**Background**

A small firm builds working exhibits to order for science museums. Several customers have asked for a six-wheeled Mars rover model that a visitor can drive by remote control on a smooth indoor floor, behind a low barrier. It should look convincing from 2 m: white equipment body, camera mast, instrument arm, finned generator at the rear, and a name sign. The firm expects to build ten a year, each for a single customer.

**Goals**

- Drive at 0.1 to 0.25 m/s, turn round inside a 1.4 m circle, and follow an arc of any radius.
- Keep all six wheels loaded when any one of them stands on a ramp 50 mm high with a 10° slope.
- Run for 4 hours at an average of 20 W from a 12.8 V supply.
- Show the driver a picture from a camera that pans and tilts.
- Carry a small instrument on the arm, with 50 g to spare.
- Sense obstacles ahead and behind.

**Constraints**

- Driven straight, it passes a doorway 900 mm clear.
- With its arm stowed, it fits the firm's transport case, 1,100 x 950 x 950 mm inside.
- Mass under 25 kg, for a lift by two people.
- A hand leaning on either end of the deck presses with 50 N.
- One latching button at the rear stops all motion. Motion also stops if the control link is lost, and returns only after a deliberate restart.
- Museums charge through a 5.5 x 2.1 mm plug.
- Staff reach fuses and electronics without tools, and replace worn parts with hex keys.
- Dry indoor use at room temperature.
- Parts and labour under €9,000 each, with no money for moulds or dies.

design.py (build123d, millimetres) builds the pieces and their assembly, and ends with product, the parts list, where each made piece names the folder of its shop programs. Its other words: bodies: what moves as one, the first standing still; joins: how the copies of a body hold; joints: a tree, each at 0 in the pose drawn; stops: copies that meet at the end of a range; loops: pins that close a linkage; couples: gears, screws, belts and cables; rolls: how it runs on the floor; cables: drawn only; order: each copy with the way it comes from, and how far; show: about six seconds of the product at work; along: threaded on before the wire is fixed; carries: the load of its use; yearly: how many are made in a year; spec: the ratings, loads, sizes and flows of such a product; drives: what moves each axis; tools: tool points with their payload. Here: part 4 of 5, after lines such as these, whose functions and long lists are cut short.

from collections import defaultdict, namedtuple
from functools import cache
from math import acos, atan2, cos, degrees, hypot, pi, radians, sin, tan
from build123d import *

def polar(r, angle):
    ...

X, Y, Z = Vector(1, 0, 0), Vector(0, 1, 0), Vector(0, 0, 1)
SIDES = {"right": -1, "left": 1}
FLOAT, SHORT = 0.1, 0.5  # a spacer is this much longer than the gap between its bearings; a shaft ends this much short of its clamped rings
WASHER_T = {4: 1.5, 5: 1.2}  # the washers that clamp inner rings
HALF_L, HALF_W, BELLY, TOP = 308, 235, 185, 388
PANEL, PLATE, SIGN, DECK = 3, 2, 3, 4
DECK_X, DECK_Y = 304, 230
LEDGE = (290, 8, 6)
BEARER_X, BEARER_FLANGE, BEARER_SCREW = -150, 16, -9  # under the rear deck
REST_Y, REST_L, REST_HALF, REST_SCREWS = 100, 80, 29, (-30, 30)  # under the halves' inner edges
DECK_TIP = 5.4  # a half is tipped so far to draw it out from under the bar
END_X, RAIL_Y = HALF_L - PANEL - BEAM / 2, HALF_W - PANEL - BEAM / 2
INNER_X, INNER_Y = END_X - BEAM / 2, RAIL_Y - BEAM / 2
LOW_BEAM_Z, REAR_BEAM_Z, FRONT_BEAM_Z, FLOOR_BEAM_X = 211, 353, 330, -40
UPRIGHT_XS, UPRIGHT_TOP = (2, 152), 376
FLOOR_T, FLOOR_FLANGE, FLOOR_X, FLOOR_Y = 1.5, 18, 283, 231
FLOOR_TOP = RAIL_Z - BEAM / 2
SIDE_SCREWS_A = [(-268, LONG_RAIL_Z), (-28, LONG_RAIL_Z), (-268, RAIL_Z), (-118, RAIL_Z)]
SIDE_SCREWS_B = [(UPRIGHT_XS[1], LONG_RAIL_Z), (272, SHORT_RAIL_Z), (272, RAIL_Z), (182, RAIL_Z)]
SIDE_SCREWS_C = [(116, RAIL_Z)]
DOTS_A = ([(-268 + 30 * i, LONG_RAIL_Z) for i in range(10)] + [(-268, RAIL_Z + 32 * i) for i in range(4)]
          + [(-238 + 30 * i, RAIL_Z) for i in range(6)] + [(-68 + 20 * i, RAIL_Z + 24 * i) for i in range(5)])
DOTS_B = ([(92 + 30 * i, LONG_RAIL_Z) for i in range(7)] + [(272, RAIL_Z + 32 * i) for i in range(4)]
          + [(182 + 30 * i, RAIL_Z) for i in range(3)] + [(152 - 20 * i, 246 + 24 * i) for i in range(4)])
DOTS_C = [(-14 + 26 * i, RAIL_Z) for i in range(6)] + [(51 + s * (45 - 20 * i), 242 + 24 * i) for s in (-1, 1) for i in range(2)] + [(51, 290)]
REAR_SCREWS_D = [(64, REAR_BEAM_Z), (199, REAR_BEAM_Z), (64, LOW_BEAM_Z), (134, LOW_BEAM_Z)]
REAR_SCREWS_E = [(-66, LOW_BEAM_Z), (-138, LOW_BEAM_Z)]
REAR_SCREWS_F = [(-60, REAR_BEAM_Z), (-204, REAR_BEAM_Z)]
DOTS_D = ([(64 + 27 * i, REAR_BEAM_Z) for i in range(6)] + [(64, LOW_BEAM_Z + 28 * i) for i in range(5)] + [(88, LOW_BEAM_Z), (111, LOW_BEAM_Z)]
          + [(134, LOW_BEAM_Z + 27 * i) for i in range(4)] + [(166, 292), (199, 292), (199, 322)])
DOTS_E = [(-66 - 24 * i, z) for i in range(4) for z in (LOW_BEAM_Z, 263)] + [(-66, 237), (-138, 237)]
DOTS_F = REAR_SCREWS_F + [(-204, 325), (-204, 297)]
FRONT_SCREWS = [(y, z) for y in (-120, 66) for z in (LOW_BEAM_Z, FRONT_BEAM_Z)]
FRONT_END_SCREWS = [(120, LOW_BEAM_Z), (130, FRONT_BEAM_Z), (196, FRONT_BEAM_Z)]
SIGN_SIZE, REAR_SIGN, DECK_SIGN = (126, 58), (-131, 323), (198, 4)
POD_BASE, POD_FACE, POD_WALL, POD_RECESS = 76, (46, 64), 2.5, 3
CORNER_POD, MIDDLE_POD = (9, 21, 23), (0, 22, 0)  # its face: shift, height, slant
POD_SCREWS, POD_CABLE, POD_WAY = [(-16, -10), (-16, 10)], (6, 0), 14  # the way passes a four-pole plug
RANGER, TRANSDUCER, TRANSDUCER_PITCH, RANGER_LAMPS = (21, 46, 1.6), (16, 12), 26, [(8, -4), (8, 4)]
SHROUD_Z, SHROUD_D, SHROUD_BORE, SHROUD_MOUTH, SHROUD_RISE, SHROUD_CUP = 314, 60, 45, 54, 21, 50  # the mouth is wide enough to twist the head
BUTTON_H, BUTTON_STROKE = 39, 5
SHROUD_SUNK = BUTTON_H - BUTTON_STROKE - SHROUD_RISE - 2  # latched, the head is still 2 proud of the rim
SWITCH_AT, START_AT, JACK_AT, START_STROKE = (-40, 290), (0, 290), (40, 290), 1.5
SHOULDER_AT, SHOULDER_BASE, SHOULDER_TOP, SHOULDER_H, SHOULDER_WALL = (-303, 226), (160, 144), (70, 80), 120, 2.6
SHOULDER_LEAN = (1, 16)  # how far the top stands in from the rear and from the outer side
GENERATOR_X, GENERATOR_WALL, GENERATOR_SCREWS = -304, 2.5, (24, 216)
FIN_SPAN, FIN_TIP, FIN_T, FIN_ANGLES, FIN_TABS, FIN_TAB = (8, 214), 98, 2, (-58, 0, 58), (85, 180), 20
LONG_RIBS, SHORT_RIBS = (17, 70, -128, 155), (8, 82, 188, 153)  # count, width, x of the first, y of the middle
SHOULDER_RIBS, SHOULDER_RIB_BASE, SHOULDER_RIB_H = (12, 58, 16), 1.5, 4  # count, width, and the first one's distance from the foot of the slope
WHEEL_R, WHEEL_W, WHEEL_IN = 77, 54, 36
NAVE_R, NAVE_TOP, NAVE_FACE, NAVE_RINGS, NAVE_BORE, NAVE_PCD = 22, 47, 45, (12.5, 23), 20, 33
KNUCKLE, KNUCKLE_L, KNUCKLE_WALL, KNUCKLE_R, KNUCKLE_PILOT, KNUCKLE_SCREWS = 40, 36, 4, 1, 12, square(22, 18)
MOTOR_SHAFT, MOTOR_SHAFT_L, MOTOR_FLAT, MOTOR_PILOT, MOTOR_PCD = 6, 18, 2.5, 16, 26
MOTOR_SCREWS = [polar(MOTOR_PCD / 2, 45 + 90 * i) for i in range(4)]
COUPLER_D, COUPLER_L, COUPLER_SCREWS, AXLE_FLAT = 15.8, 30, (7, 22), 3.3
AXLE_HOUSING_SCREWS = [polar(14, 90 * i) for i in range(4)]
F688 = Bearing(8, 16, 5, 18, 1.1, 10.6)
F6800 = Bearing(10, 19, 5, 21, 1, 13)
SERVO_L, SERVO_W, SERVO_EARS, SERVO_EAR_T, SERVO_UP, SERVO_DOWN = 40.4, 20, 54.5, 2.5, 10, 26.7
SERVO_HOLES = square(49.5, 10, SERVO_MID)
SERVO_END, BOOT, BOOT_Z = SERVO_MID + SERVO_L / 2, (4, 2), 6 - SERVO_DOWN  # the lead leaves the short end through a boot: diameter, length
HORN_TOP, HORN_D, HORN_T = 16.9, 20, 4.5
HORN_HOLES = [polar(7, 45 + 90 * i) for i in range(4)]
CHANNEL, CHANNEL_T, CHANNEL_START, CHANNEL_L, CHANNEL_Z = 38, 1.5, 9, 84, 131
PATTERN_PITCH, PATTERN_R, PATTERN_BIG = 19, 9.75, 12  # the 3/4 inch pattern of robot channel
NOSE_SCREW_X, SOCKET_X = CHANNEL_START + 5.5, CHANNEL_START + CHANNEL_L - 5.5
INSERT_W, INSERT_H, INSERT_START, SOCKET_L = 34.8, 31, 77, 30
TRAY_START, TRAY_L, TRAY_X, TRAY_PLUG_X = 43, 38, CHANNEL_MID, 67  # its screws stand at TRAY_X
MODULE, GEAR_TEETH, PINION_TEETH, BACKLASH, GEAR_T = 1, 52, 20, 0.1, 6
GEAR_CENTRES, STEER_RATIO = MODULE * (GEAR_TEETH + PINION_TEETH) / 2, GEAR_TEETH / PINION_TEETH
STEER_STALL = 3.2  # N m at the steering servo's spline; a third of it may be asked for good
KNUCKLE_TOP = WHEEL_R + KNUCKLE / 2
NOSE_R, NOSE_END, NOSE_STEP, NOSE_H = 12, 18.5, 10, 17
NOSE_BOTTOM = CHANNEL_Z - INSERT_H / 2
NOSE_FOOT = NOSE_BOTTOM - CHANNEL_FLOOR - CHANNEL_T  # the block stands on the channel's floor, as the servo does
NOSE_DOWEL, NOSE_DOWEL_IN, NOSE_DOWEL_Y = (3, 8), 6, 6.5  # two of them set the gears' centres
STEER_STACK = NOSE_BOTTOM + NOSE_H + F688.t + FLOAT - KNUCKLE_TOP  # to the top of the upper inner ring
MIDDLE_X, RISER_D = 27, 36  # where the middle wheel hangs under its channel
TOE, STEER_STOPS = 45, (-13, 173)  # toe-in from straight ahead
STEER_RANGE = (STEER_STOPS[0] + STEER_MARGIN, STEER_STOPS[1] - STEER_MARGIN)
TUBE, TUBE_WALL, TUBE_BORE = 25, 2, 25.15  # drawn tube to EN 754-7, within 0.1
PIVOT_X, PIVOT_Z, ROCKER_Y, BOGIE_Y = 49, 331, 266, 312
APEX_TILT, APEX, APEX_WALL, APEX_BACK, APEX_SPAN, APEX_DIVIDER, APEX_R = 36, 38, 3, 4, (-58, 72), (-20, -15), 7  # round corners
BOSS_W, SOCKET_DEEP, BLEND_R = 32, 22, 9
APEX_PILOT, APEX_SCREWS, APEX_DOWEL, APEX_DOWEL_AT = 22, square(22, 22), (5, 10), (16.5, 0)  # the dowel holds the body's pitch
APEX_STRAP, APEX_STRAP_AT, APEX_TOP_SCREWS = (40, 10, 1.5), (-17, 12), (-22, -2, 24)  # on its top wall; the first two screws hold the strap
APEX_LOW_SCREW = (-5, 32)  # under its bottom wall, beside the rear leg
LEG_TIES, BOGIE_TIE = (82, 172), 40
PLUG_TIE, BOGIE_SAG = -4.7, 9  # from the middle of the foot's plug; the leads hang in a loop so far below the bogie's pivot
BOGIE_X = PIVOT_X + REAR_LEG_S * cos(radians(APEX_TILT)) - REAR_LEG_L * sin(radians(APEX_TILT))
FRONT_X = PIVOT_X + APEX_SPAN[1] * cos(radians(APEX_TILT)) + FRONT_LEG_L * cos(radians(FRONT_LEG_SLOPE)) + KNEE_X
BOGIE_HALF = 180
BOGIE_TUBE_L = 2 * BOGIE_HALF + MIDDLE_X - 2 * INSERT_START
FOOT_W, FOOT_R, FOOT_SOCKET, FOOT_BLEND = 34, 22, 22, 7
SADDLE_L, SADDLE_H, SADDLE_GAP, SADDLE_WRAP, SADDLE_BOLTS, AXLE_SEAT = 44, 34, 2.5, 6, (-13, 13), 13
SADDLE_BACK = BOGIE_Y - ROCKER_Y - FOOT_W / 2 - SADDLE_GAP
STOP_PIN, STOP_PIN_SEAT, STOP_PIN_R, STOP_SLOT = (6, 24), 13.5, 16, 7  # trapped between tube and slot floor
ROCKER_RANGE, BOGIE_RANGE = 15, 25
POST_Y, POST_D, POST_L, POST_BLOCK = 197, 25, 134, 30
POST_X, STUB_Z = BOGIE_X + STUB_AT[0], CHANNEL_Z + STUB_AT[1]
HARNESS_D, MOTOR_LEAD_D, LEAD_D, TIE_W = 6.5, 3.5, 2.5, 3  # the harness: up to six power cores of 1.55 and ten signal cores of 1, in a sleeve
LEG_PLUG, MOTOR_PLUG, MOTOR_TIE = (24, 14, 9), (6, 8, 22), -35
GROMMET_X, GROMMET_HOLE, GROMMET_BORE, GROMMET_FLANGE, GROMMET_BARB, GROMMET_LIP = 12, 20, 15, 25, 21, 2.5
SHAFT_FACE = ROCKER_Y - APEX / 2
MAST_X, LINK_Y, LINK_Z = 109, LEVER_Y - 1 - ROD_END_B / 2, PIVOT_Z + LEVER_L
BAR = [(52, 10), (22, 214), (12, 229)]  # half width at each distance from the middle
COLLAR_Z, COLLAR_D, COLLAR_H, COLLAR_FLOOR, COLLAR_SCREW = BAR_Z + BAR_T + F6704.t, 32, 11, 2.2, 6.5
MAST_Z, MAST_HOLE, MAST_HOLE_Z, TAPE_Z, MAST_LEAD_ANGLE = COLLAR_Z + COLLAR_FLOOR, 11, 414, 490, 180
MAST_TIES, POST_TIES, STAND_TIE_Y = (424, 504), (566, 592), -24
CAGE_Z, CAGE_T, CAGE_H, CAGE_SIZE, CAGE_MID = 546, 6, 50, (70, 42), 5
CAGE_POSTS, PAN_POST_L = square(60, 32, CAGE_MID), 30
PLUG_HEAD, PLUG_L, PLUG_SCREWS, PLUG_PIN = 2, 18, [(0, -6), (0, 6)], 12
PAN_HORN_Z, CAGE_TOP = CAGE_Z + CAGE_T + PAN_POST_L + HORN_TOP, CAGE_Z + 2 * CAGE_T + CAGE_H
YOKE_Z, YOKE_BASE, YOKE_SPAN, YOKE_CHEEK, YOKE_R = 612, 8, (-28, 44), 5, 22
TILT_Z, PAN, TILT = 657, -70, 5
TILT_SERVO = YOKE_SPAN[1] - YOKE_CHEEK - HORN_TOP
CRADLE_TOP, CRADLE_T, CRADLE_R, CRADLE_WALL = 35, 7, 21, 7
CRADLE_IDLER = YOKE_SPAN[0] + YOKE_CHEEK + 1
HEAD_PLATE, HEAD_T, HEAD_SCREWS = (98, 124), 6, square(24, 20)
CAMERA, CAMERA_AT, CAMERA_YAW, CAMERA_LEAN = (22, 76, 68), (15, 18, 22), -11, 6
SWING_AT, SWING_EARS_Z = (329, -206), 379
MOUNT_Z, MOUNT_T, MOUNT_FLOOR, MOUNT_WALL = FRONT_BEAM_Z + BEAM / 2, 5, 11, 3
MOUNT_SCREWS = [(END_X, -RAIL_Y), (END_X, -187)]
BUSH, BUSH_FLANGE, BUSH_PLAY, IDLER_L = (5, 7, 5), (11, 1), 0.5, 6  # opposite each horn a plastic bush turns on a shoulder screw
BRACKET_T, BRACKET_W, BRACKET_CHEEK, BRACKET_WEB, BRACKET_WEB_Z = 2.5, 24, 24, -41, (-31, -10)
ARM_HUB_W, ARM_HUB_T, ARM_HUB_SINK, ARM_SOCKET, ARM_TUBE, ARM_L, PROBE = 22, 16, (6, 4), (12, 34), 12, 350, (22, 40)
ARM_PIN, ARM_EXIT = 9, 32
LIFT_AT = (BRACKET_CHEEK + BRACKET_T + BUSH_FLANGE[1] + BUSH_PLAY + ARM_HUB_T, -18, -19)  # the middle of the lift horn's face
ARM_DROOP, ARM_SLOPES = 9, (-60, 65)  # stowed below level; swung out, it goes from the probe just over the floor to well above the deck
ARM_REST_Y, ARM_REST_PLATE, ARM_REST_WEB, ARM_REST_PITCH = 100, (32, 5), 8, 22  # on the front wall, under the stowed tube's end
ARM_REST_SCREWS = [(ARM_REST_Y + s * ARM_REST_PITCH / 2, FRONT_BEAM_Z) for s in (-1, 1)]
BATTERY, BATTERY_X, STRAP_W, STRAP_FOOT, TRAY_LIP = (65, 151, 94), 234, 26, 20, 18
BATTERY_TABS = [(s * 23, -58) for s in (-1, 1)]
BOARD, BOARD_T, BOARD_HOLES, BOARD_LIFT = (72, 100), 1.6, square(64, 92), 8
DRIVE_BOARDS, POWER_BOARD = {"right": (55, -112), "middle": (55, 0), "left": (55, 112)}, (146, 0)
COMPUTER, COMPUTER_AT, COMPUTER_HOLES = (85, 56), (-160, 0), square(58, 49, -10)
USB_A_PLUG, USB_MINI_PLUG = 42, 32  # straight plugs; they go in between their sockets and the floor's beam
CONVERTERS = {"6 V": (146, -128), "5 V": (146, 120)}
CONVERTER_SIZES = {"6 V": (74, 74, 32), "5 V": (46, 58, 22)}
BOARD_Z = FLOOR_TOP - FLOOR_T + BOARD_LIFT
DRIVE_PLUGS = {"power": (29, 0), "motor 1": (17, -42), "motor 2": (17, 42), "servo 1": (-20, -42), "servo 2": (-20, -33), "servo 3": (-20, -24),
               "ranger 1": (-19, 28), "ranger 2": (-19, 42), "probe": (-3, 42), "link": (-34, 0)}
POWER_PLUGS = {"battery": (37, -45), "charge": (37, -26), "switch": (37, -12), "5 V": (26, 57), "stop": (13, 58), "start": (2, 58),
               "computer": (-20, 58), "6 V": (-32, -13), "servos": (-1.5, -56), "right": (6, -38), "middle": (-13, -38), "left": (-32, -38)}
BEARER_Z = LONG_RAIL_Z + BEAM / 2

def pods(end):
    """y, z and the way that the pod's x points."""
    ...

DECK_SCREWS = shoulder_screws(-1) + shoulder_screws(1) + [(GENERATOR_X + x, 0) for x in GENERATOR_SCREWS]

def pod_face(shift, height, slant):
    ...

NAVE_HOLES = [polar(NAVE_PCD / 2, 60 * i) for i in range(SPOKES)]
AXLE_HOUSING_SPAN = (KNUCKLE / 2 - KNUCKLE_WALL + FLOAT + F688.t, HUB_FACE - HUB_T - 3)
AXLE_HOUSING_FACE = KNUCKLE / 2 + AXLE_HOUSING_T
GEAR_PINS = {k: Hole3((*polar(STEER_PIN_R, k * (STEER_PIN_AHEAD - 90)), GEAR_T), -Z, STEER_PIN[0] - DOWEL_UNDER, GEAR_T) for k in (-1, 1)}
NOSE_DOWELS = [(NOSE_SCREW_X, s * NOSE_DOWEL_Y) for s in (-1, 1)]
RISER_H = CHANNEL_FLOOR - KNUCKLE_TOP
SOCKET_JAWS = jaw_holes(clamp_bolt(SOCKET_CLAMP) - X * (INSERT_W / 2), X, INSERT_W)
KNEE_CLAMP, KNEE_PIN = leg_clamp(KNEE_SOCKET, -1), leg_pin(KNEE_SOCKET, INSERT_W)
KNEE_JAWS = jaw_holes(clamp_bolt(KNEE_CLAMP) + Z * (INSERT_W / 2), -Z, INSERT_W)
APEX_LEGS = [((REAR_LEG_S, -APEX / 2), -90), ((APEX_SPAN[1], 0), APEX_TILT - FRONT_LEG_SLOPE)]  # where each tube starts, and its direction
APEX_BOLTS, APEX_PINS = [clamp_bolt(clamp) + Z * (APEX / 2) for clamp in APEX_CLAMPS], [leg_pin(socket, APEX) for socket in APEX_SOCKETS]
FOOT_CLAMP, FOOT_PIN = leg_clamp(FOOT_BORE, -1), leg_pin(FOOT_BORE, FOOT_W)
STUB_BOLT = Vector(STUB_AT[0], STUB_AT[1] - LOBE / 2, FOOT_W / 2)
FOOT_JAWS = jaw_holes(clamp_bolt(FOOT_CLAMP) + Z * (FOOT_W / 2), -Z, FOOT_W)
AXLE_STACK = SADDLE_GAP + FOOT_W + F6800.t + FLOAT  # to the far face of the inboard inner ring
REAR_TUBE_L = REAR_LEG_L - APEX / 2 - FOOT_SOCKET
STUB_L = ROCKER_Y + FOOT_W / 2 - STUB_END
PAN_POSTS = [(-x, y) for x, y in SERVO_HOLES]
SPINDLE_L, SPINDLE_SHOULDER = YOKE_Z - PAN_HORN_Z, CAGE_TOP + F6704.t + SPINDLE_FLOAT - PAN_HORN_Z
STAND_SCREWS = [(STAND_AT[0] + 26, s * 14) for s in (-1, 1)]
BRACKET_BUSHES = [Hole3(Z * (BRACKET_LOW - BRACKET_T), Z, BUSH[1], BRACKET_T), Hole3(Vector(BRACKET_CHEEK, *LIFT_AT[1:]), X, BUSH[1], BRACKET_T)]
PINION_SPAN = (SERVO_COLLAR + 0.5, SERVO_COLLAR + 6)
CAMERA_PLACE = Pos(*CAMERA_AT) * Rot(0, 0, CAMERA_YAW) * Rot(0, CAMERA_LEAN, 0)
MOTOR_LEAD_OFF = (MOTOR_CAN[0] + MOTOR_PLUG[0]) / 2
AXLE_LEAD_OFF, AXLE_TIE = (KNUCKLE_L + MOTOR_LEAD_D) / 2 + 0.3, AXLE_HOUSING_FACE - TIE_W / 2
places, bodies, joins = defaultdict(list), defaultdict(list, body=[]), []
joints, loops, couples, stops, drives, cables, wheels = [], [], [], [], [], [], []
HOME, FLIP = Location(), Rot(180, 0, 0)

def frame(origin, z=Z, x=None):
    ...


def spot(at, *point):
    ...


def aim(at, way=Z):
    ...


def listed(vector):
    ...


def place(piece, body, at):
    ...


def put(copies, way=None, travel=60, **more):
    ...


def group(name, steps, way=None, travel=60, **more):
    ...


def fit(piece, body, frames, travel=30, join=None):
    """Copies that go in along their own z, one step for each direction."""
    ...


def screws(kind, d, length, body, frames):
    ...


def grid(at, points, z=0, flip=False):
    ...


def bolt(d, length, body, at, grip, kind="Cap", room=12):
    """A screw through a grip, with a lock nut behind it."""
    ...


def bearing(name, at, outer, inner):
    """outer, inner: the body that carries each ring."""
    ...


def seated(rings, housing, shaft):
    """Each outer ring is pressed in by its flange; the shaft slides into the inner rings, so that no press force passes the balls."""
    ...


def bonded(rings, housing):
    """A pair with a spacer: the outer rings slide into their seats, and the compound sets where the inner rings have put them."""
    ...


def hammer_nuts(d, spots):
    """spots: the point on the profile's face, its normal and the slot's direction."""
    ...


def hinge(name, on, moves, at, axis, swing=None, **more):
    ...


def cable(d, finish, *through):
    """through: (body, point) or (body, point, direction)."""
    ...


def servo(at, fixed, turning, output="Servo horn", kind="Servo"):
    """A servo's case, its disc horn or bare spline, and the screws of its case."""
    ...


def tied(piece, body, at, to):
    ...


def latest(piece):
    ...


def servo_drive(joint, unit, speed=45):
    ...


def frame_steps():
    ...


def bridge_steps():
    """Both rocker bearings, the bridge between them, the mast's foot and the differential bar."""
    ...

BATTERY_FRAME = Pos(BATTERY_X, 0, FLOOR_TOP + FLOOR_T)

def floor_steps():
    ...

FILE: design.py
def deck_steps():
    """Each half is lifted at its outer edge and drawn out from under the bar, with no tool; battery, fuses and boards lie open below."""
    top, bearer = Pos(0, 0, TOP), Pos(BEARER_X, 0, BEARER_Z)
    feet = grid(bearer, [(BEARER_SCREW, s * RAIL_Y) for s in (-1, 1)])
    steps = hammer_nuts(4, [(at.position, Z, X) for at in feet]) + fit("Deck bearer", "body", [bearer], 40)
    steps += screws("Button", 4, 6, "body", [at * Pos(0, 0, FLOOR_T) for at in feet])
    keepers = {(at.position.X, at.position.Y): f"{piece}-{i + 1}" for piece in ("Cap screw M5x12", "Cap screw M5x40")
               for i, at in enumerate(places[piece])}
    for half, way, ribs in (("Rear", -X, LONG_RIBS), ("Front", X, SHORT_RIBS)):
        own = put(deck := place(f"{half} deck", "body", Pos(0, 0, TOP - DECK)))
        for (x, y), keeper in keepers.items():
            if (x - MAST_X) * way.X > 0:
                own += fit("Magnet", "body", [Pos(x, y, TOP - DECK) * FLIP], 15, (deck, "glue"))
                joins.append([latest("Magnet"), keeper, "magnet"])
        own += fit("Long ribbed block" if half == "Rear" else "Short ribbed block", "body", [top * Pos(ribs[2], s * ribs[3]) for s in (-1, 1)], 20,
                   (deck, "glue"))
        if half == "Front":
            own += fit("Sign", "body", [top * Pos(*DECK_SIGN) * Rot(0, 0, 90)], 20, (deck, "glue"))
        else:
            for side, s in SIDES.items():
                ribbed = put(shoulder := place(f"{side.title()} shoulder", "body", top * Pos(SHOULDER_AT[0], s * SHOULDER_AT[1])))
                up = Vector(SHOULDER_LEAN[0] + SHOULDER_TOP[0] - SHOULDER_BASE[0], 0, SHOULDER_H).normalized()
                foot = Vector(SHOULDER_AT[0] + SHOULDER_BASE[0], s * (SHOULDER_AT[1] - SHOULDER_LEAN[1] - SHOULDER_TOP[1] / 2), TOP)
                ribbed += fit("Shoulder ribs", "body", [frame(foot + up * SHOULDER_RIBS[2], Y.cross(up), up)], 20, (shoulder, "glue"))
                own += group(shoulder, ribbed, Z, 30)
            at = top * Pos(GENERATOR_X, 0)
            finned = put(generator := place("Generator", "body", at))
            for angle in FIN_ANGLES:
                joins.append([fin := place("Fin", "body", at * Rot(angle + 90, 0, 0) * Pos(0, 0, -FIN_T / 2)), generator, "glue"])
                finned += put(fin, aim(Rot(angle, 0, 0)), 20)
            own += group("generator", finned, X, 260) + fit("Tapping screw 2.9x13", "body", grid(HOME, DECK_SCREWS, TOP - DECK, flip=True))
        tip = {"at": [MAST_X + way.X * (REST_HALF + 1.5 * FLOOR_T), 0, TOP - DECK], "axis": listed(Y * -way.X), "angle": DECK_TIP}
        slope = way * cos(radians(DECK_TIP)) + Z * sin(radians(DECK_TIP))
        steps += group(f"{half.lower()} deck", own, turn=tip, path=[listed(slope * (BAR[0][0] + 3)), listed(Z * 50), listed(way * 2 * DECK_X)])
    return steps


def dressed(panel, face, out, plates):
    """Plates and dummy rivets on a panel. face(u, v, lift) is a point outside it; flat pieces lie by face(0, 0, ...)."""
    steps, fixings = [], []
    for piece, at, dots, fixed in plates:
        joins.append([plate := place(piece, "body", at), panel, "glue"])
        steps += put(plate, out, 20) + fit("Dummy rivet", "body", [frame(face(*p, PLATE), out) for p in dict.fromkeys(dots) if p not in fixed], 10,
                                           (plate, "glue"))
        fixings += [frame(face(*p, PLATE), out) for p in fixed]
    return steps, fixings


def side_steps(side, s):
    out, face = Y * s, lambda x, z, lift: Vector(x, s * (HALF_W + lift), z)
    flat = lambda middle, t: frame((0, s * middle + t / 2, 0), -Y, X)
    wall, raised = flat(HALF_W - PANEL / 2, PANEL), flat(HALF_W + PLATE / 2, PLATE)
    steps = hammer_nuts(3, [(face(x, z, -PANEL), out, Z if x in UPRIGHT_XS else X) for x, z in SIDE_SCREWS_A + SIDE_SCREWS_B + SIDE_SCREWS_C])
    for piece, plates in (("Rear side panel", [("Long side plate", raised, DOTS_A, SIDE_SCREWS_A), ("Gable plate", raised, DOTS_C, SIDE_SCREWS_C)]),
                          (f"{side.title()} front panel", [("Short side plate", raised, DOTS_B, SIDE_SCREWS_B)])):
        panel = place(piece, "body", wall)
        own, fixings = dressed(panel, face, out, plates)
        steps += group(panel, put(panel) + own, out, 40) + fit("White screw M3x10", "body", fixings, 16)
    return steps


def end_steps(end):
    out, face = X * end, lambda y, z, lift: Vector(end * (HALF_L + lift), y, z)
    flat = lambda middle, t: frame((end * middle - t / 2, 0, 0), X, Y)
    own = put(wall := place("Front wall" if end > 0 else "Rear wall", "body", flat(HALF_L - PANEL / 2, PANEL)))
    shelf = frame(face(0, TOP - DECK - LEDGE[1] / 2, -PANEL), -out, Y)
    own += fit("Deck ledge", "body", [shelf], 20, (wall, "glue"))
    if end < 0:
        raised = flat(HALF_L + PLATE / 2, PLATE)
        steps, fixings = dressed(wall, face, out,
                                 [("Large rear plate", raised, DOTS_D, REAR_SCREWS_D), ("Small rear plate", raised, DOTS_E, REAR_SCREWS_E),
                                  ("Sign plate", raised, DOTS_F, REAR_SCREWS_F)])
        own += steps + fit("Sign", "body", [frame(face(*REAR_SIGN, PLATE), out, Y)], 20, ("Sign plate-1", "glue"))
        shroud = frame(face(0, SHROUD_Z, 0), out, Z)
        button = shroud * Pos(0, 0, -SHROUD_SUNK)
        own += fit("Button shroud", "body", [shroud], 40, (wall, "glue"))
        own += put([place("Stop button body", "body", button), place("Stop button head", "stop button", button)], out, 60)
        own += put(place("Stop button nut", "body", button), -out, 20) + put(place("Stop button contacts", "body", button), -out, 20)
        # It latches when pushed and is twisted to let go; only its stroke is listed
        joints.append({"name": "stop button", "type": "slide", "on": "body", "moves": "stop button", "at": listed(spot(button, 0, 0, BUTTON_H)),
                       "axis": [1, 0, 0], "range": [0, BUTTON_STROKE]})
    else:
        fixings = [frame(face(*p, 0), out) for p in FRONT_SCREWS + FRONT_END_SCREWS]
        own += put(panel := place("Front wall end", "body", flat(HALF_L - PANEL / 2, PANEL)), out, 20)
        joins.append([panel, latest("Deck ledge"), "glue"])
        own += (put(place("Main switch", "body", frame(face(*SWITCH_AT, -PANEL), out, Y)), -out, 40)
                + fit("Switch nut", "body", [frame(face(*SWITCH_AT, 0), out)], 40))
        start = frame(face(*START_AT, 0), out, Y)
        own += put([place("Start button body", "body", start), place("Start button", "start button", start)], out, 40)
        own += fit("Switch nut", "body", [start * Pos(0, 0, -PANEL) * FLIP])
        joints.append({"name": "start button", "type": "slide", "on": "body", "moves": "start button", "at": listed(start.position),
                       "axis": [-1, 0, 0], "range": [0, START_STROKE]})
        own += fit("Charge socket", "body", [frame(face(*JACK_AT, 0), out)]) + fit("Socket nut", "body", [frame(face(*JACK_AT, -PANEL), -out)])
    for y, z, way in pods(end):
        at, shape = frame(face(y, z, 0), out, way), CORNER_POD if y else MIDDLE_POD
        own += put(shell := place("Corner pod" if y else "Middle pod", "body", at), out, 30)
        own += fit("Tapping screw 2.9x9.5", "body", grid(at, POD_SCREWS, -PANEL, flip=True), 16)
        board = at * Location(pod_face(*shape).offset(-POD_RECESS))
        joins.append([ranger := place("Ranger", "body", board), shell, "glue"])
        own += put([ranger] + [place("Ranger lamp", "body", lamp) for lamp in grid(board, RANGER_LAMPS, RANGER[2])], aim(board), 20)
    nuts = hammer_nuts(3, [((end * (HALF_L - PANEL), at.position.Y, at.position.Z), out, Y) for at in fixings])
    if end > 0:
        nuts += hammer_nuts(4, [(face(*p, -PANEL), out, Y) for p in ARM_REST_SCREWS])
    return nuts + group(wall, own, out, 100) + fit("White screw M3x8" if end > 0 else "White screw M3x10", "body", fixings, 16)


def drive_unit(name, carrier, at, k):
    """Knuckle, gearmotor and hub; z of at points outboard and y up, and the lead lies on side k of x. Gives its steps, those of the wheel, and the knuckle."""
    wheel, motor = f"{name} wheel", at * Pos(0, 0, -KNUCKLE / 2)
    steps = put(knuckle := place("Knuckle", carrier, at))
    tie = motor * frame((0, 0, MOTOR_TIE), Z, X * k)
    unit = [place("Gearbox", carrier, motor), place("Motor", carrier, motor), place("Motor shaft", wheel, motor),
            place("Motor plug", carrier, tie * Pos(MOTOR_LEAD_OFF, 0, -8))]
    coupler = at * Pos(0, 0, KNUCKLE / 2 - KNUCKLE_WALL - COUPLER_L)
    steps += group(f"{name} gearmotor", put(unit) + tied("Motor tie", carrier, tie, unit[1]) + fit("Coupler", wheel, [coupler]), -aim(at), 50)
    steps += fit("Cap screw M3x8", carrier, grid(motor, MOTOR_SCREWS, KNUCKLE_WALL), 50)
    housing, inboard = place("Axle housing", carrier, at), at * Pos(0, 0, AXLE_HOUSING_SPAN[0])
    a, first = bearing("688", inboard * FLIP, carrier, wheel)
    b, _ = bearing("688", at * Pos(0, 0, AXLE_HOUSING_SPAN[1] + FLOAT), carrier, wheel)
    bonded([a, b], housing)
    steps += group(housing, put(housing) + first, aim(at), 30) + screws("Cap", 3, 8, carrier, grid(at, AXLE_HOUSING_SCREWS, AXLE_HOUSING_FACE))
    sleeve = place("Axle spacer", wheel, inboard * Pos(0, 0, F688.B - F688.t))
    steps += group(f"{name} hub", put(place("Wheel hub", wheel, at)) + put(b, -aim(at), 65) + put(sleeve, -aim(at), 60), aim(at), 65)
    steps += screws("Set", 4, 5, wheel, [coupler * frame((flat + 5, 0, z), X) for flat, z in zip((MOTOR_FLAT, AXLE_FLAT), COUPLER_SCREWS)])
    rim, tyre = (place(piece, wheel, at * Pos(0, 0, WHEEL_IN)) for piece in ("Rim", "Tyre"))
    joins.append([tyre, rim, "glue"])
    later = group(wheel, put(rim) + put(tyre, -aim(at), 70), aim(at), 70)
    later += screws("Cap", 3, 16, wheel, grid(at, [p for i, p in enumerate(NAVE_HOLES) if i % 3 != 2], WHEEL_IN + NAVE_FACE))
    hinge(wheel, carrier, wheel, at.position, aim(at) * (1 if aim(at).Y > 0 else -1))
    drives.append({"joint": wheel, "by": [unit[0], unit[2]], "rated": 1.2, "peak": 1.6, "speed": 120})  # the bridges' limit of 0.8 A
    wheels.append([wheel, tyre])
    return steps, later, knuckle


def socket_fixing(body, at):
    """The bolt and the four screws that hold a socket or knee in its channel."""
    wall = lambda k, z: at * frame((SOCKET_X, k * CHANNEL / 2, z), Y * k)
    inboard = -1 if aim(at, Y).Y * at.position.Y > 0 else 1
    return (screws("Button", 3, 6, body, [wall(k, z) for k in (-1, 1) for z in (-PATTERN_R, PATTERN_R)])
            + bolt(4, 45, body, wall(-inboard, 0), CHANNEL, "Button"))


def outer_face(point, width):
    """On the outboard face of a block of that width, beside a point in its middle."""
    out = Y * (1 if point.Y > 0 else -1)
    return frame(point + out * (width / 2), out)


def clocking_screw(body, at, hole):
    return screws("Button", 3, 8, body, [at * frame(hole.at, -hole.way)])


def jaw_screw(body, at, jaws):
    return screws("Button", 4, 30, body, [at * frame(jaws[0].at, -jaws[0].way)])


def channel_frame(end, s):
    """On a corner's steering axis; x runs along its channel."""
    return Pos(FRONT_X, s * ROCKER_Y, CHANNEL_Z) * Rot(0, 0, 180) if end > 0 else Pos(BOGIE_X - BOGIE_HALF, s * BOGIE_Y, CHANNEL_Z)


def tray_plug_frame(s):
    """On the floor of the tray, along its outboard bend."""
    return channel_frame(1, s) * Pos(TRAY_PLUG_X, s * ((CHANNEL + LEG_PLUG[1]) / 2 + 2 * CHANNEL_T), CHANNEL_T - CHANNEL / 2)


def axle_frame(x, y, outboard):
    return frame((x, y, WHEEL_R), outboard, Z.cross(outboard))


def toed(end, s):
    return Vector(end * sin(radians(TOE)), s * cos(radians(TOE)))


STEER_SERVO_PLACE = frame((GEAR_CENTRES, 0, CHANNEL_T + SERVO_EAR_T - CHANNEL / 2), -Z, -X)  # head down in its channel


def corner(name, leg, at, end, s):
    """A steered corner on the body leg; x of at runs along its channel. Gives its steps and those of its wheel."""
    steering, pinion = f"{name} steering", f"{name} pinion"
    x, y, _ = at.position
    steps = put(housing := place("Corner channel", leg, at))
    if end > 0:  # the tray for the leg's plug
        tray = at * Pos(0, s * CHANNEL, 0)
        steps += put(tray_name := place("Left plug tray" if s > 0 else "Plug tray", leg, tray), Y * -s)
        for dz in (-PATTERN_R, PATTERN_R):
            steps += bolt(3, 8, leg, at * frame((TRAY_X, s * (CHANNEL / 2 - CHANNEL_T), dz), Y * -s), 2 * CHANNEL_T, "Button")
        steps += fit("Leg plug", leg, [tray_plug_frame(s)], 50, (tray_name, "glue"))
    mount = at * STEER_SERVO_PLACE
    unit = servo(mount, leg, pinion, "Servo output", "Steering servo")
    steps += put(unit, Z, 60)
    ears, under = grid(mount, SERVO_HOLES, flip=True), mount * Pos(0, 0, SERVO_EAR_T + CHANNEL_T)
    steps += fit("Servo strip", leg, [under * Pos(SERVO_HOLES[-1][0], 0)], 15) + screws("Button", 3, 10, leg, ears[2:])
    steps += (put(small := place("Pinion", pinion, mount), -Z, 20)
              + screws("Button", 3, 6, pinion, [mount * Pos(0, 0, PINION_SPAN[1])]))
    steps += fit("Steering guard", leg, [under], 20) + screws("Button", 3, 10, leg, ears[:2])
    outboard, hand = toed(end, s), -end * s
    own, later, knuckle = drive_unit(name, steering, axle := axle_frame(x, y, outboard), hand)
    own += tied("Axle tie", steering, axle * frame((0, 0, AXLE_TIE), Z * -hand, X * hand), latest("Axle housing"))
    crown = frame((x, y, KNUCKLE_TOP), Z, Z.cross(outboard))
    large, shaft = place("Steering gear", steering, crown * Rot(0, 0, 0 if hand > 0 else 180)), place("Steering shaft", steering, crown)
    joins.append([shaft, large, "press"])
    pin = place("Steering dowel", steering, places["Steering gear"][-1] * Pos(*GEAR_PINS[hand].at[:2]))
    joins.append([pin, large, "press"])
    geared = put(large) + put(shaft, -Z, 50) + put(pin, Z, 15)
    own += group(f"{name} gear", geared, Z, 20) + screws("Button", 3, 10, steering, grid(crown, KNUCKLE_SCREWS, GEAR_T))
    nose = at * Pos(0, 0, -INSERT_H / 2)
    block = place("Steering block", leg, nose)
    (a, upper), (b, lower) = (bearing("688", where, leg, steering) for where in (nose * Pos(0, 0, NOSE_H + FLOAT), nose * FLIP))
    bonded([a, b], block)
    dowels = fit("Block dowel", leg, grid(nose, NOSE_DOWELS, NOSE_DOWEL_IN - NOSE_FOOT, flip=True), 15, (block, "press"))
    steps += group(f"{name} steering block", put(block) + dowels + lower, Z, 50)
    steps += screws("Button", 4, 8, leg, [at * Pos(NOSE_SCREW_X, 0, -CHANNEL / 2) * FLIP])
    steps += screws("Button", 3, 6, leg, [at * frame((NOSE_SCREW_X, k * CHANNEL / 2, dz), Y * k) for k in (-1, 1) for dz in (-PATTERN_R, PATTERN_R)])
    steps += group(steering, own, -Z, 50) + fit("Steering spacer", steering, [nose * Pos(0, 0, F688.B - F688.t)]) + upper
    steps += fit("Washer M4", steering, [crown * Pos(0, 0, STEER_STACK)])
    steps += screws("Button", 4, 10, steering, [crown * Pos(0, 0, STEER_STACK + WASHER_T[4])])
    toward_toe = Z * hand
    hinge(steering, leg, steering, (x, y, NOSE_BOTTOM), toward_toe, [a - TOE for a in STEER_RANGE])
    hinge(pinion, leg, pinion, mount.position, toward_toe)
    couples.append({"follows": pinion, "drive": steering, "ratio": -STEER_RATIO, "between": [small, large]})
    peak = STEER_STALL * STEER_RATIO
    drives.append({"joint": steering, "by": unit[:2], "rated": round(peak / 3, 2), "peak": round(peak, 1), "speed": 120})
    stops.extend({"joint": steering, "at": a - TOE, "between": [pin, housing]} for a in STEER_STOPS)
    return steps, later


def capped(piece, cap, body, at, length):
    steps = put(name := place(piece, body, at))
    return steps + fit(cap, body, [at * FLIP, at * Pos(0, 0, length)], 15, (name, "press"))


def bogie_steps(side, s):
    bogie, y, out = f"{side} bogie", s * BOGIE_Y, Y * s
    rear, middle = channel_frame(-1, s), Pos(BOGIE_X + BOGIE_HALF + MIDDLE_X, y, CHANNEL_Z) * Rot(0, 0, 180)
    start = spot(rear, INSERT_START, 0, 0)
    steps = capped("Bogie tube", "Tube cap", bogie, frame(start, X, Y), BOGIE_TUBE_L)
    own = put(saddle := place("Saddle", bogie, frame((BOGIE_X - SADDLE_L / 2, y, CHANNEL_Z), X, out)))
    back = frame((BOGIE_X, s * (BOGIE_Y - SADDLE_BACK), CHANNEL_Z), -out)
    own += put(axle := place("Bogie axle", bogie, back), -out, 30)
    own += put(pin := place("Stop dowel", bogie, Pos(-STOP_PIN_R, 0, 0) * back * Pos(0, 0, -STOP_PIN_SEAT)), -out, 30)
    joins.extend([[axle, saddle, "press"], [pin, saddle, "press"]])
    steps += group(f"{side} saddle", own, -X, 140)
    for dx in SADDLE_BOLTS:
        steps += bolt(4, 40, bogie, Pos(BOGIE_X + dx, y, CHANNEL_Z + SADDLE_H / 2), SADDLE_H, "Button")
    own, later = corner(f"{side} rear", bogie, rear, -1, s)
    unit, wheel, _ = drive_unit(f"{side} middle", bogie, axle_frame(BOGIE_X + BOGIE_HALF, y, out), s)
    crown = Pos(BOGIE_X + BOGIE_HALF, y, KNUCKLE_TOP)
    unit += (fit("Riser", bogie, [crown]) + fit("Middle channel", bogie, [middle])
             + screws("Button", 3, 20, bogie, grid(crown, KNUCKLE_SCREWS, RISER_H + CHANNEL_T)))
    for at, name, parts in ((rear, "rear corner", own), (middle, "middle drive", unit)):
        socket = at * frame((INSERT_START, 0, 0), X, Y)
        steps += put(place("Tube socket", bogie, socket), -aim(at, X), 40)
        steps += group(f"{side} {name}", parts, -aim(at, X), 30) + socket_fixing(bogie, at)
        steps += jaw_screw(bogie, socket, SOCKET_JAWS)
        joins.append([latest("Tube socket"), latest("Bogie tube"), "clamp"])
    return steps, later + wheel, pin


def apex_frame(y):
    """On the rocker's axis; x runs along the apex box and z to the right."""
    return frame((PIVOT_X, y, PIVOT_Z), -Y, (cos(radians(APEX_TILT)), 0, -sin(radians(APEX_TILT))))


def leg_frames(s):
    """Each tube's upper end, with z down the tube and x inboard."""
    at = apex_frame(s * ROCKER_Y)
    return [frame(spot(at, *start), aim(at, Vector(polar(1, angle))), Y * -s) for start, angle in APEX_LEGS]

def rocker_steps(side, s):
    rocker, bogie, out = f"{side} rocker", f"{side} bogie", Y * s
    apex, (rear_leg, front_leg) = apex_frame(s * SHAFT_FACE), leg_frames(s)
    steps = put(box := place(f"{side.title()} apex", rocker, apex)) + fit("Leg bush", rocker, [front_leg], 40, (box, "glue"))
    steps += fit("Grommet", rocker, [apex * frame((GROMMET_X, -APEX / 2, -s * APEX / 2), -Y)], 12)
    on_top = lambda x, lift: apex * frame((x, APEX / 2 + lift, -s * APEX_STRAP_AT[1]), Y, X)
    steps += fit("Apex strap", rocker, [on_top(APEX_STRAP_AT[0], 0)])
    steps += screws("Button", 3, 6, rocker, [on_top(x, APEX_STRAP[2] if x in APEX_TOP_SCREWS[:2] else 0) for x in APEX_TOP_SCREWS])
    steps += screws("Button", 3, 6, rocker, [apex * frame((APEX_LOW_SCREW[0], -APEX / 2, -s * APEX_LOW_SCREW[1]), -Y)])
    steps += fit("Rear leg", rocker, [rear_leg]) + fit("Front leg", rocker, [front_leg])
    outside = lambda p: frame(spot(apex, p.X, p.Y, -s * APEX), out)
    steps += screws("Button", 3, 8, rocker, [outside(pin.at) for pin in APEX_PINS]) + screws("Button", 4, 40, rocker, [outside(p) for p in APEX_BOLTS])
    at = frame((BOGIE_X, s * ROCKER_Y + FOOT_W / 2, CHANNEL_Z), -Y, X)
    own = put(foot := place("Foot", rocker, at))
    pivot = outer_face(spot(at, 0, 0, FOOT_W / 2), FOOT_W)
    (a, first), (b, second) = (bearing("6800", where, rocker, bogie) for where in (pivot, pivot * Pos(0, 0, -FOOT_W - FLOAT) * FLIP))
    bonded([a, b], foot)
    stub = capped("Stub", "Stub cap", rocker, frame((POST_X, s * (ROCKER_Y + FOOT_W / 2), STUB_Z), -out, Z), STUB_L)
    own += first + group(f"{side} stub", stub, -out, 50)
    own += screws("Button", 4, 30, rocker, [frame(spot(at, STUB_BOLT), -Z)])
    steps += group(f"{side} foot", own, aim(rear_leg), 30) + clocking_screw(rocker, at, FOOT_PIN)
    steps += jaw_screw(rocker, at, FOOT_JAWS)
    channel_at = channel_frame(1, s)
    knee = channel_at * frame((0, INSERT_W / 2, 0), -Y, X)
    steps += put(place("Knee", rocker, knee), aim(front_leg), 30) + clocking_screw(rocker, knee, KNEE_PIN)
    steps += jaw_screw(rocker, knee, KNEE_JAWS)
    joins.extend([block, latest(leg), "clamp"] for leg, end in (("Rear leg", foot), ("Front leg", latest("Knee"))) for block in (box, end))
    own, front_wheel = corner(f"{side} front", rocker, channel_at, 1, s)
    steps += group(f"{side} front corner", own, X, 40) + socket_fixing(rocker, channel_at)
    own, rear_wheels, pin = bogie_steps(side, s)
    end = pivot * Pos(0, 0, SADDLE_GAP - AXLE_STACK) * FLIP
    steps += group(bogie, own, out, 60) + fit("Bogie spacer", bogie, [pivot * Pos(0, 0, F6800.t - F6800.B) * FLIP], 40) + second
    steps += fit("Washer M5 wide", bogie, [end]) + screws("Button", 5, 10, bogie, [end * Pos(0, 0, WASHER_T[5])])
    steps += fit("Leg plug", rocker, [plug_frame(s)], 30, (foot, "glue"))
    steps = (group(rocker, steps, out, 140)
             + fit("Cap screw M3x10", rocker, [frame(spot(apex, x, y, -s * APEX_BACK), out) for x, y in APEX_SCREWS], 50))
    post = Pos(POST_X, s * POST_Y, STUB_Z + POST_BLOCK / 2)
    steps += fit("Post block", rocker, [frame((POST_X, s * (POST_Y + POST_BLOCK / 2), STUB_Z), -out, X)], 50)
    steps += put(stop := place("Stop post", rocker, post), Z, 260) + screws("Cap", 5, 45, rocker, [post * Pos(0, 0, -POST_BLOCK) * FLIP])
    for distance in LEG_TIES:
        steps += tied("Cable tie", rocker, harness_frame(s) * Pos(0, 0, distance), latest("Rear leg"))
    steps += tied("Plug tie", rocker, plug_frame(s) * Pos(PLUG_TIE, 0, 0), foot)
    steps += tied("Cable tie", bogie, bogie_lead_frame(s) * Pos(0, 0, BOGIE_TIE), latest("Bogie tube"))
    hinge(bogie, rocker, bogie, pivot.position, Y, (-BOGIE_RANGE, BOGIE_RANGE), holds_by="load")
    stops.extend({"joint": bogie, "at": k * BOGIE_RANGE, "between": [pin, foot]} for k in (-1, 1))
    stops.extend({"joint": rocker, "at": k * ROCKER_RANGE, "between": [stop, "Floor-1"]} for k in (-1, 1))
    return steps + front_wheel + rear_wheels


def harness_frame(s, round_by=60):
    """On the rear leg's upper end: z runs down the tube; x points inboard, turned so far round to the rear."""
    leg = leg_frames(s)[0]
    return frame(leg.position, aim(leg), Y * (-s * cos(radians(round_by))) + Y.cross(aim(leg)) * sin(radians(round_by)))


def bogie_lead_frame(s):
    return frame((BOGIE_X, s * BOGIE_Y, CHANNEL_Z), -X, Vector(0, -s, 1))


def plug_frame(s):
    """The bogie's plug sits on the rear face of the foot's boss."""
    return harness_frame(s, 90) * frame((BOSS_W / 2, 0, REAR_TUBE_L - LEG_PLUG[0] / 2 - 2), X, -Z)


PAN_FRAME = Pos(MAST_X, 0, YOKE_Z) * Rot(0, 0, PAN)
TILT_AXIS = PAN_FRAME * Pos(0, 0, TILT_Z - YOKE_Z)
TILT_FRAME = TILT_AXIS * Rot(0, TILT, 0)
PLATE_FRAME = TILT_FRAME * Pos(0, 0, CRADLE_TOP)
PAN_SERVO_FRAME = Pos(MAST_X, 0, PAN_HORN_Z - HORN_TOP) * Rot(0, 0, 180)
TILT_SERVO_FRAME = TILT_FRAME * frame((0, TILT_SERVO, 0), Y, X)
TAPE_FRAME = Pos(MAST_X, 0, 0) * Rot(0, 0, MAST_LEAD_ANGLE)


def mast_steps():
    axis = lambda z: Pos(MAST_X, 0, z)
    mast = TAPE_FRAME * Rot(0, 0, 90)
    steps = fit("Mast collar", "body", [mast * Pos(0, 0, COLLAR_Z)], 40) + put(tube_name := place("Mast", "body", mast * Pos(0, 0, MAST_Z)), Z, 40)
    steps += screws("Button", 4, 10, "body", [mast * frame((k * COLLAR_D / 2, 0, COLLAR_Z + COLLAR_SCREW), X * k) for k in (-1, 1)])
    joins.append([tape := place("Mast tape", "body", TAPE_FRAME * Pos(0, 0, TAPE_Z)), tube_name, "glue"])
    plug = mast * Pos(0, 0, CAGE_Z - PLUG_HEAD)
    steps += put(tape, in_place="wound") + fit("Mast plug", "body", [plug])
    for z in MAST_TIES:
        steps += tied("Mast tie", "body", TAPE_FRAME * Pos(0, 0, z), tube_name)
    steps += screws("Button", 3, 8, "body", [plug * frame((k * TUBE / 2, 0, -PLUG_PIN), X * k) for k in (-1, 1)])
    base = axis(CAGE_Z + CAGE_T)
    own = put(place("Lower cage plate", "body", axis(CAGE_Z)))
    own += fit("Standoff M3x50", "body", grid(base, CAGE_POSTS)) + fit("Standoff M3x30", "body", grid(base, PAN_POSTS))
    own += screws("Button", 3, 12, "body", grid(axis(CAGE_Z), CAGE_POSTS + PAN_POSTS, flip=True))
    steps += group("cage", own, Z, 20) + screws("Button", 3, 12, "body", grid(base, PLUG_SCREWS))
    steps += (put(pan := servo(PAN_SERVO_FRAME, "body", "yoke"), Z, 60)
              + screws("Button", 3, 8, "body", grid(PAN_SERVO_FRAME, SERVO_HOLES, SERVO_EAR_T)))
    steps += (put(plate := place("Upper cage plate", "body", axis(CAGE_TOP - CAGE_T)), Z, 20)
              + screws("Button", 3, 12, "body", grid(axis(CAGE_TOP), CAGE_POSTS)))
    for i, (x, y) in enumerate(CAGE_POSTS[:2]):  # the rear posts
        for z in POST_TIES:
            steps += tied("Post tie", "body", axis(z) * Pos(x, y) * Rot(0, 0, MAST_LEAD_ANGLE), f"Standoff M3x50-{i + 1}")
    rings, seating = bearing("6704", axis(CAGE_TOP), "body", "yoke")
    places["Servo horn"][-1] = PAN_FRAME * Pos(0, 0, PAN_HORN_Z - HORN_TOP - YOKE_Z)
    steps += seating + put(spindle := place("Pan spindle", "yoke", PAN_FRAME * Pos(0, 0, -SPINDLE_L)), Z, 20)
    seated([rings], plate, spindle)
    steps += fit("Yoke", "yoke", [PAN_FRAME]) + screws("Button", 3, 25, "yoke", grid(PAN_FRAME, HORN_HOLES, YOKE_BASE))
    own = put(cradle := place("Cradle", "head", TILT_FRAME))
    own += fit("Insert M4", "head", [TILT_FRAME * frame((0, CRADLE_IDLER, 0), -Y)], 15, (cradle, "press"))
    own += (put(tilt := servo(TILT_SERVO_FRAME, "head", "yoke"), aim(TILT_SERVO_FRAME), 50)
            + fit("Button screw M3x10", "head", grid(TILT_SERVO_FRAME, SERVO_HOLES, SERVO_EAR_T), 11))
    own += fit("Head plate", "head", [PLATE_FRAME]) + fit("Tapping screw 2.9x13", "head", grid(PLATE_FRAME, HEAD_SCREWS, HEAD_T))
    stand = PLATE_FRAME * Pos(0, 0, HEAD_T)
    lens = stand * CAMERA_PLACE * frame((CAMERA[0] / 2 + 0.5, 0, CAMERA[2] - 14), X)
    own += put([place("Camera stand", "head", stand), place("Camera", "head", stand * CAMERA_PLACE), place("Camera lens", "head", lens)], Z, 20)
    own += screws("Button", 3, 10, "head", grid(PLATE_FRAME, STAND_SCREWS, flip=True))
    own += tied("Stand tie", "head", PLATE_FRAME * Pos(0, STAND_TIE_Y), latest("Head plate"))
    steps += group("head", own, Z, 60) + fit("Shoulder screw", "head", [TILT_FRAME * frame((0, CRADLE_IDLER - IDLER_L, 0), -Y)], 20)
    places["Servo horn"][-1] = horn = TILT_AXIS * frame((0, TILT_SERVO, 0), Y, X)
    steps += screws("Button", 3, 8, "yoke", grid(horn, HORN_HOLES, HORN_TOP + YOKE_CHEEK))
    hinge("pan", "body", "yoke", PAN_FRAME.position, Z, (-90 - PAN, 90 - PAN))
    hinge("tilt", "yoke", "head", TILT_FRAME.position, aim(TILT_FRAME, Y), (-30 - TILT, 30 - TILT))
    servo_drive("pan", pan)
    servo_drive("tilt", tilt)
    return steps


SWING_FRAME = Pos(*SWING_AT, SWING_EARS_Z)
BRACKET_FRAME = SWING_FRAME * Pos(0, 0, HORN_TOP)
LIFT_FRAME = BRACKET_FRAME * frame(Vector(LIFT_AT) + X * HORN_TOP, -X, -Z)
ARM_FRAME = BRACKET_FRAME * frame(LIFT_AT, -X, (0, cos(radians(ARM_DROOP)), -sin(radians(ARM_DROOP))))
ARM_TUBE_FRAME = ARM_FRAME * frame((ARM_SOCKET[0], 0, ARM_HUB_T / 2), X, -Y)


def arm_steps():
    """The arm is built on the bench with its mount, and screwed to the frame as one."""
    rest, base, reach = Pos(HALF_L, ARM_REST_Y, FRONT_BEAM_Z), Pos(*SWING_AT, MOUNT_Z), ARM_TUBE_FRAME
    steps = put(place("Arm rest", "body", rest), X, 30)
    steps += screws("Button", 4, 12, "body", [frame((HALF_L + ARM_REST_PLATE[1], *p), X) for p in ARM_REST_SCREWS])
    mounted = put(mount := place("Arm mount", "body", base)) + fit("Insert M4", "body", [base * FLIP], 15, (mount, "press"))
    mounted += (put(swing := servo(SWING_FRAME, "body", "arm bracket"), Z, 50)
                + screws("Button", 3, 12, "body", grid(SWING_FRAME, SERVO_HOLES, SERVO_EAR_T)))
    own = put(bracket := place("Arm bracket", "arm bracket", BRACKET_FRAME))
    own += fit("Idler bush", "arm bracket", [BRACKET_FRAME * frame(h.at + h.way * h.depth, h.way) for h in BRACKET_BUSHES], 10, (bracket, "press"))
    arm = put(lift := servo(LIFT_FRAME, "arm bracket", "arm"))
    places["Servo horn"][-1] = ARM_FRAME * Pos(0, 0, -HORN_TOP)
    arm += fit("Arm hub", "arm", [ARM_FRAME]) + screws("Cap", 3, 16, "arm", grid(ARM_FRAME, HORN_HOLES, ARM_HUB_T - ARM_HUB_SINK[1]))
    arm += put(tube_name := place("Arm tube", "arm", reach), aim(reach), 30)
    arm += (bolt(3, 30, "arm", reach * frame((ARM_HUB_W / 2, 0, ARM_PIN), X), ARM_HUB_W, "Button")
            + fit("Probe", "arm", [reach * Pos(0, 0, ARM_L)], 30, (tube_name, "glue")))
    own += group("arm", arm, Y, 50) + fit("Shoulder screw", "arm", [ARM_FRAME * Pos(0, 0, ARM_HUB_T + IDLER_L)], 20)
    behind = [LIFT_FRAME * Pos(x, 0, SERVO_EAR_T + BRACKET_T) for x in (SERVO_HOLES[0][0], SERVO_HOLES[-1][0])]
    own += fit("Servo strip", "arm bracket", behind, 7) + screws("Button", 3, 10, "arm bracket", grid(LIFT_FRAME, SERVO_HOLES, flip=True))
    mounted += group("arm bracket", own, X, 50) + fit("Shoulder screw", "body", [base * Pos(0, 0, -IDLER_L) * FLIP], 20)
    mounted += screws("Button", 3, 6, "arm bracket", grid(BRACKET_FRAME, HORN_HOLES, BRACKET_T))
    steps += hammer_nuts(4, [((*MOUNT_SCREWS[1], MOUNT_Z), Z, Y)]) + group("arm mount", mounted, Z, 80)
    steps += (screws("Button", 5, 12, "body", grid(HOME, MOUNT_SCREWS[:1], MOUNT_Z + MOUNT_T))
              + screws("Button", 4, 10, "body", grid(HOME, MOUNT_SCREWS[1:], MOUNT_Z + MOUNT_T)))
    hinge("arm swing", "body", "arm bracket", BRACKET_FRAME.position, -Z, (0, 90), after={"arm lift": ARM_DROOP})
    hinge("arm lift", "arm bracket", "arm", ARM_FRAME.position, X, [a + ARM_DROOP for a in ARM_SLOPES], after={"arm swing": 90})
    servo_drive("arm swing", swing, 90)
    servo_drive("arm lift", lift, 90)
    return steps


order = frame_steps() + bridge_steps() + floor_steps()
for side, sign in SIDES.items():
    order += side_steps(side, sign) + rocker_steps(side, sign)
order += end_steps(-1) + end_steps(1) + mast_steps() + arm_steps() + deck_steps()


# ---------------------------------------------------------------- cables

def on(body, at, *point, way=None):
    """A point of a cable's way, given in the frame at."""
    return (body, spot(at, *point), *([aim(at, Vector(way))] if way else []))


def fixed(*point, way=None):
    return on("body", HOME, *point, way=way)


def plugged(board, plug, rise=22, shift=0):
    """Up out of a socket on a board."""
    (x, y), (u, v) = (POWER_BOARD, POWER_PLUGS[plug]) if board == "power" else (DRIVE_BOARDS[board], DRIVE_PLUGS[plug])
    return [fixed(x + u, y + v + shift, BOARD_Z + BOARD_T + dz, way=Z) for dz in (0, rise / 2)]


def back(points):
    return [(*p[:2], *[-w for w in p[2:]]) for p in points[::-1]]


def over(start, end, height):
    """An arch from one socket to another."""
    middle = (start[-1][1] + end[-1][1]) / 2
    return start + [fixed(middle.X, middle.Y, height)] + back(end)


def converter_lead(volts, dx):
    """Where a lead leaves a converter, on the side toward the power board."""
    (x, y), wide = CONVERTERS[volts], CONVERTER_SIZES[volts][1]
    inward = -1 if y > 0 else 1
    return fixed(x + dx, y + inward * wide / 2, FLOOR_TOP + 12, way=(0, 2 * inward, 1))


def supply_cables():
    wall = HALF_L - PANEL
    for k, finish, (x, y) in zip((1, -1), ("red rubber", "black rubber"), BATTERY_TABS):
        tab = [on("body", BATTERY_FRAME, x, y, BATTERY[2] + 7, way=Z), on("body", BATTERY_FRAME, x - 12, y + 4 * k, BATTERY[2] + 23 - 4 * k, way=-X)]
        cable(3, finish, *tab, fixed(186, -50 + 5 * k, 306), *back(plugged("power", "battery", 80, 2.5 * k)))
        lug = (wall - 28, SWITCH_AT[0], SWITCH_AT[1] + 9 * k)
        cable(3, "red rubber", fixed(*lug, way=(-0.2, k, 0.4)), fixed(wall - 30, SWITCH_AT[0] + 12 * k, 312), fixed(255, -28 + 5 * k, 326),
              fixed(196, -14 + 4 * k, 320), *back(plugged("power", "switch", 80, 2.5 * k)))
        cable(2, "green rubber", fixed(HALF_L - 23, START_AT[0] + 2.5 * k, START_AT[1], way=-X), fixed(274, 6 + 2 * k, 304, way=Z),
              fixed(255, 12 + 2 * k, 319, way=-X), fixed(190, 40 + 2 * k, 314), *back(plugged("power", "start", 80, 1.2 * k)))
    cable(3, "black rubber", fixed(wall - 13, *JACK_AT, way=-X), fixed(276, JACK_AT[0], 303, way=Z), fixed(255, JACK_AT[0], 326, way=-X),
          fixed(194, 4, 330), *back(plugged("power", "charge", 80)))
    contacts = SHROUD_SUNK + 47 - HALF_L
    for k in (-1, 1):
        cable(2, "yellow rubber", fixed(contacts, 13 * k, SHROUD_Z, way=X), fixed(-170, 40 + 2 * k, 290), fixed(0, 58 + 2 * k, 284),
              fixed(130, 66 + 2 * k, 270), *back(plugged("power", "stop", shift=1.2 * k)))
    cable(4, "red rubber", *over([converter_lead("5 V", 17)], plugged("power", "5 V"), 248))
    cable(4, "red rubber", converter_lead("6 V", -22), fixed(118, -72, 246), fixed(112, -40, 268), *back(plugged("power", "6 V", 44)))
    cable(5, "orange rubber", *over([converter_lead("6 V", 20)], plugged("power", "servos"), 250))
    x, y = CONVERTERS["5 V"]
    usb = lambda u, v, z, way: on("body", Pos(*COMPUTER_AT, BOARD_Z + BOARD_T), u, v, z, way=way)
    cable(3, "red rubber", fixed(x - CONVERTER_SIZES["5 V"][0] / 2, y, FLOOR_TOP + 12, way=(-2, 0, 1)), fixed(98, 100, 256), fixed(-40, 66, 262),
          usb(-26, 32, 32, None), usb(-30, 24.5, 8.5, -Z))
    cable(3, "yellow rubber", usb(0, 24.5, 8.5, Z), usb(30, 34, 42, None), fixed(90, 56, 256), *back(plugged("power", "computer")))
    for (board, (x, y)), port in zip(DRIVE_BOARDS.items(), ((-19, 4), (-1, 4), (-1, 12))):
        cable(5, "black rubber", *over(plugged("power", board, 44), plugged(board, "power", 44), 266 + abs(y) / 8))
        link = lambda dx: fixed(x + DRIVE_PLUGS["link"][0] - dx, y, BOARD_Z + BOARD_T + 6, way=X)
        cable(3, "blue rubber", usb(43.5, *port, X), usb(43.5 + USB_A_PLUG, *port, X), fixed(FLOOR_BEAM_X - 14, y / 4 + port[0], 238 + port[1]),
              fixed(FLOOR_BEAM_X + 8, 0.9 * y, 236), link(USB_MINI_PLUG), link(0))


def ranger_cables():
    for end, plug in ((-1, "ranger 1"), (1, "ranger 2")):
        for (y, z, way), board in zip(pods(end), DRIVE_BOARDS):
            pod_at = frame((end * HALF_L, y, z), X * end, way)
            face = pod_at * Location(pod_face(*(CORNER_POD if y else MIDDLE_POD)))
            through = [on("body", face, 0, 0, -POD_RECESS, way=-Z), on("body", pod_at, POD_CABLE[0] * bool(y), 0, -PANEL, way=-Z),
                       fixed(end * INNER_X, y * 1.02, z + 2)]
            if end < 0:
                through += [fixed(-220, 0.8 * y + 8, 252), fixed(-30, 0.7 * y + 22, 256)]
            elif y:
                through += [fixed(230, 0.94 * y, 250), fixed(120, 0.85 * y, 276), fixed(55, DRIVE_BOARDS[board][1] + 46, 262)]
            else:
                through += [fixed(275, 24, 240), fixed(274, 80, 252), fixed(234, 100, 260), fixed(150, 78, 280), fixed(62, 46, 268)]
            cable(LEAD_D, "grey rubber", *through, *back(plugged(board, plug)))


LEAD_BEND = 3 * LEAD_D
MOTOR_LEAD_BEND, MOTOR_LOOP_Z = 4 * MOTOR_LEAD_D, 28  # a corner's loop meets the steering axis so far above the channel's middle


def servo_lead(body, at, toward=Y, turns=0):
    """Out of a servo's boot, and so many quarter turns toward that side."""
    centre = Vector(SERVO_END + BOOT[1], 0, BOOT_Z) + toward * LEAD_BEND
    return [on(body, at, centre + out * LEAD_BEND, way=way) for out, way in ((-toward, X), (X, toward), (toward, -X))[:turns + 1]]


def steering_lead(body, at, k):
    """In a loop over the channel from its side k, and down the groove in the steering block to the servo."""
    return [on(body, at, 28, 6 * k, 44, way=(-2, -k, 0)), on(body, at, 17, 0, 28)] + back(servo_lead(body, at * STEER_SERVO_PLACE, -Z, 1))


def motor_end(body, axle, k):
    tie = MOTOR_TIE - KNUCKLE / 2
    return [on(body, axle, 23 * k, 6, tie + 22), *[on(body, axle, MOTOR_LEAD_OFF * k, 0, z, way=-Z) for z in (tie + 2, tie - 8)]]


def motor_lead(name, leg, end, s, angle):
    """In a loop, from that angle to the channel, down the steering axis; then by the axle's tie and along the gearbox to the motor's plug."""
    at, body = channel_frame(end, s), f"{name} steering"
    axle, k = axle_frame(at.position.X, at.position.Y, toed(end, s)), -end * s
    return [on(leg, at, *polar(MOTOR_LEAD_BEND, angle), MOTOR_LOOP_Z + MOTOR_LEAD_BEND, way=polar(-1, angle)), on(leg, at, 0, 0, MOTOR_LOOP_Z, way=-Z),
            on(body, axle, 5 * k, 58, 19), on(body, axle, 16 * k, 18, 39, way=(0.15 * k, -1, 0)),
            on(body, axle, AXLE_LEAD_OFF * k, 0, AXLE_TIE, way=-Z), *motor_end(body, axle, k)]
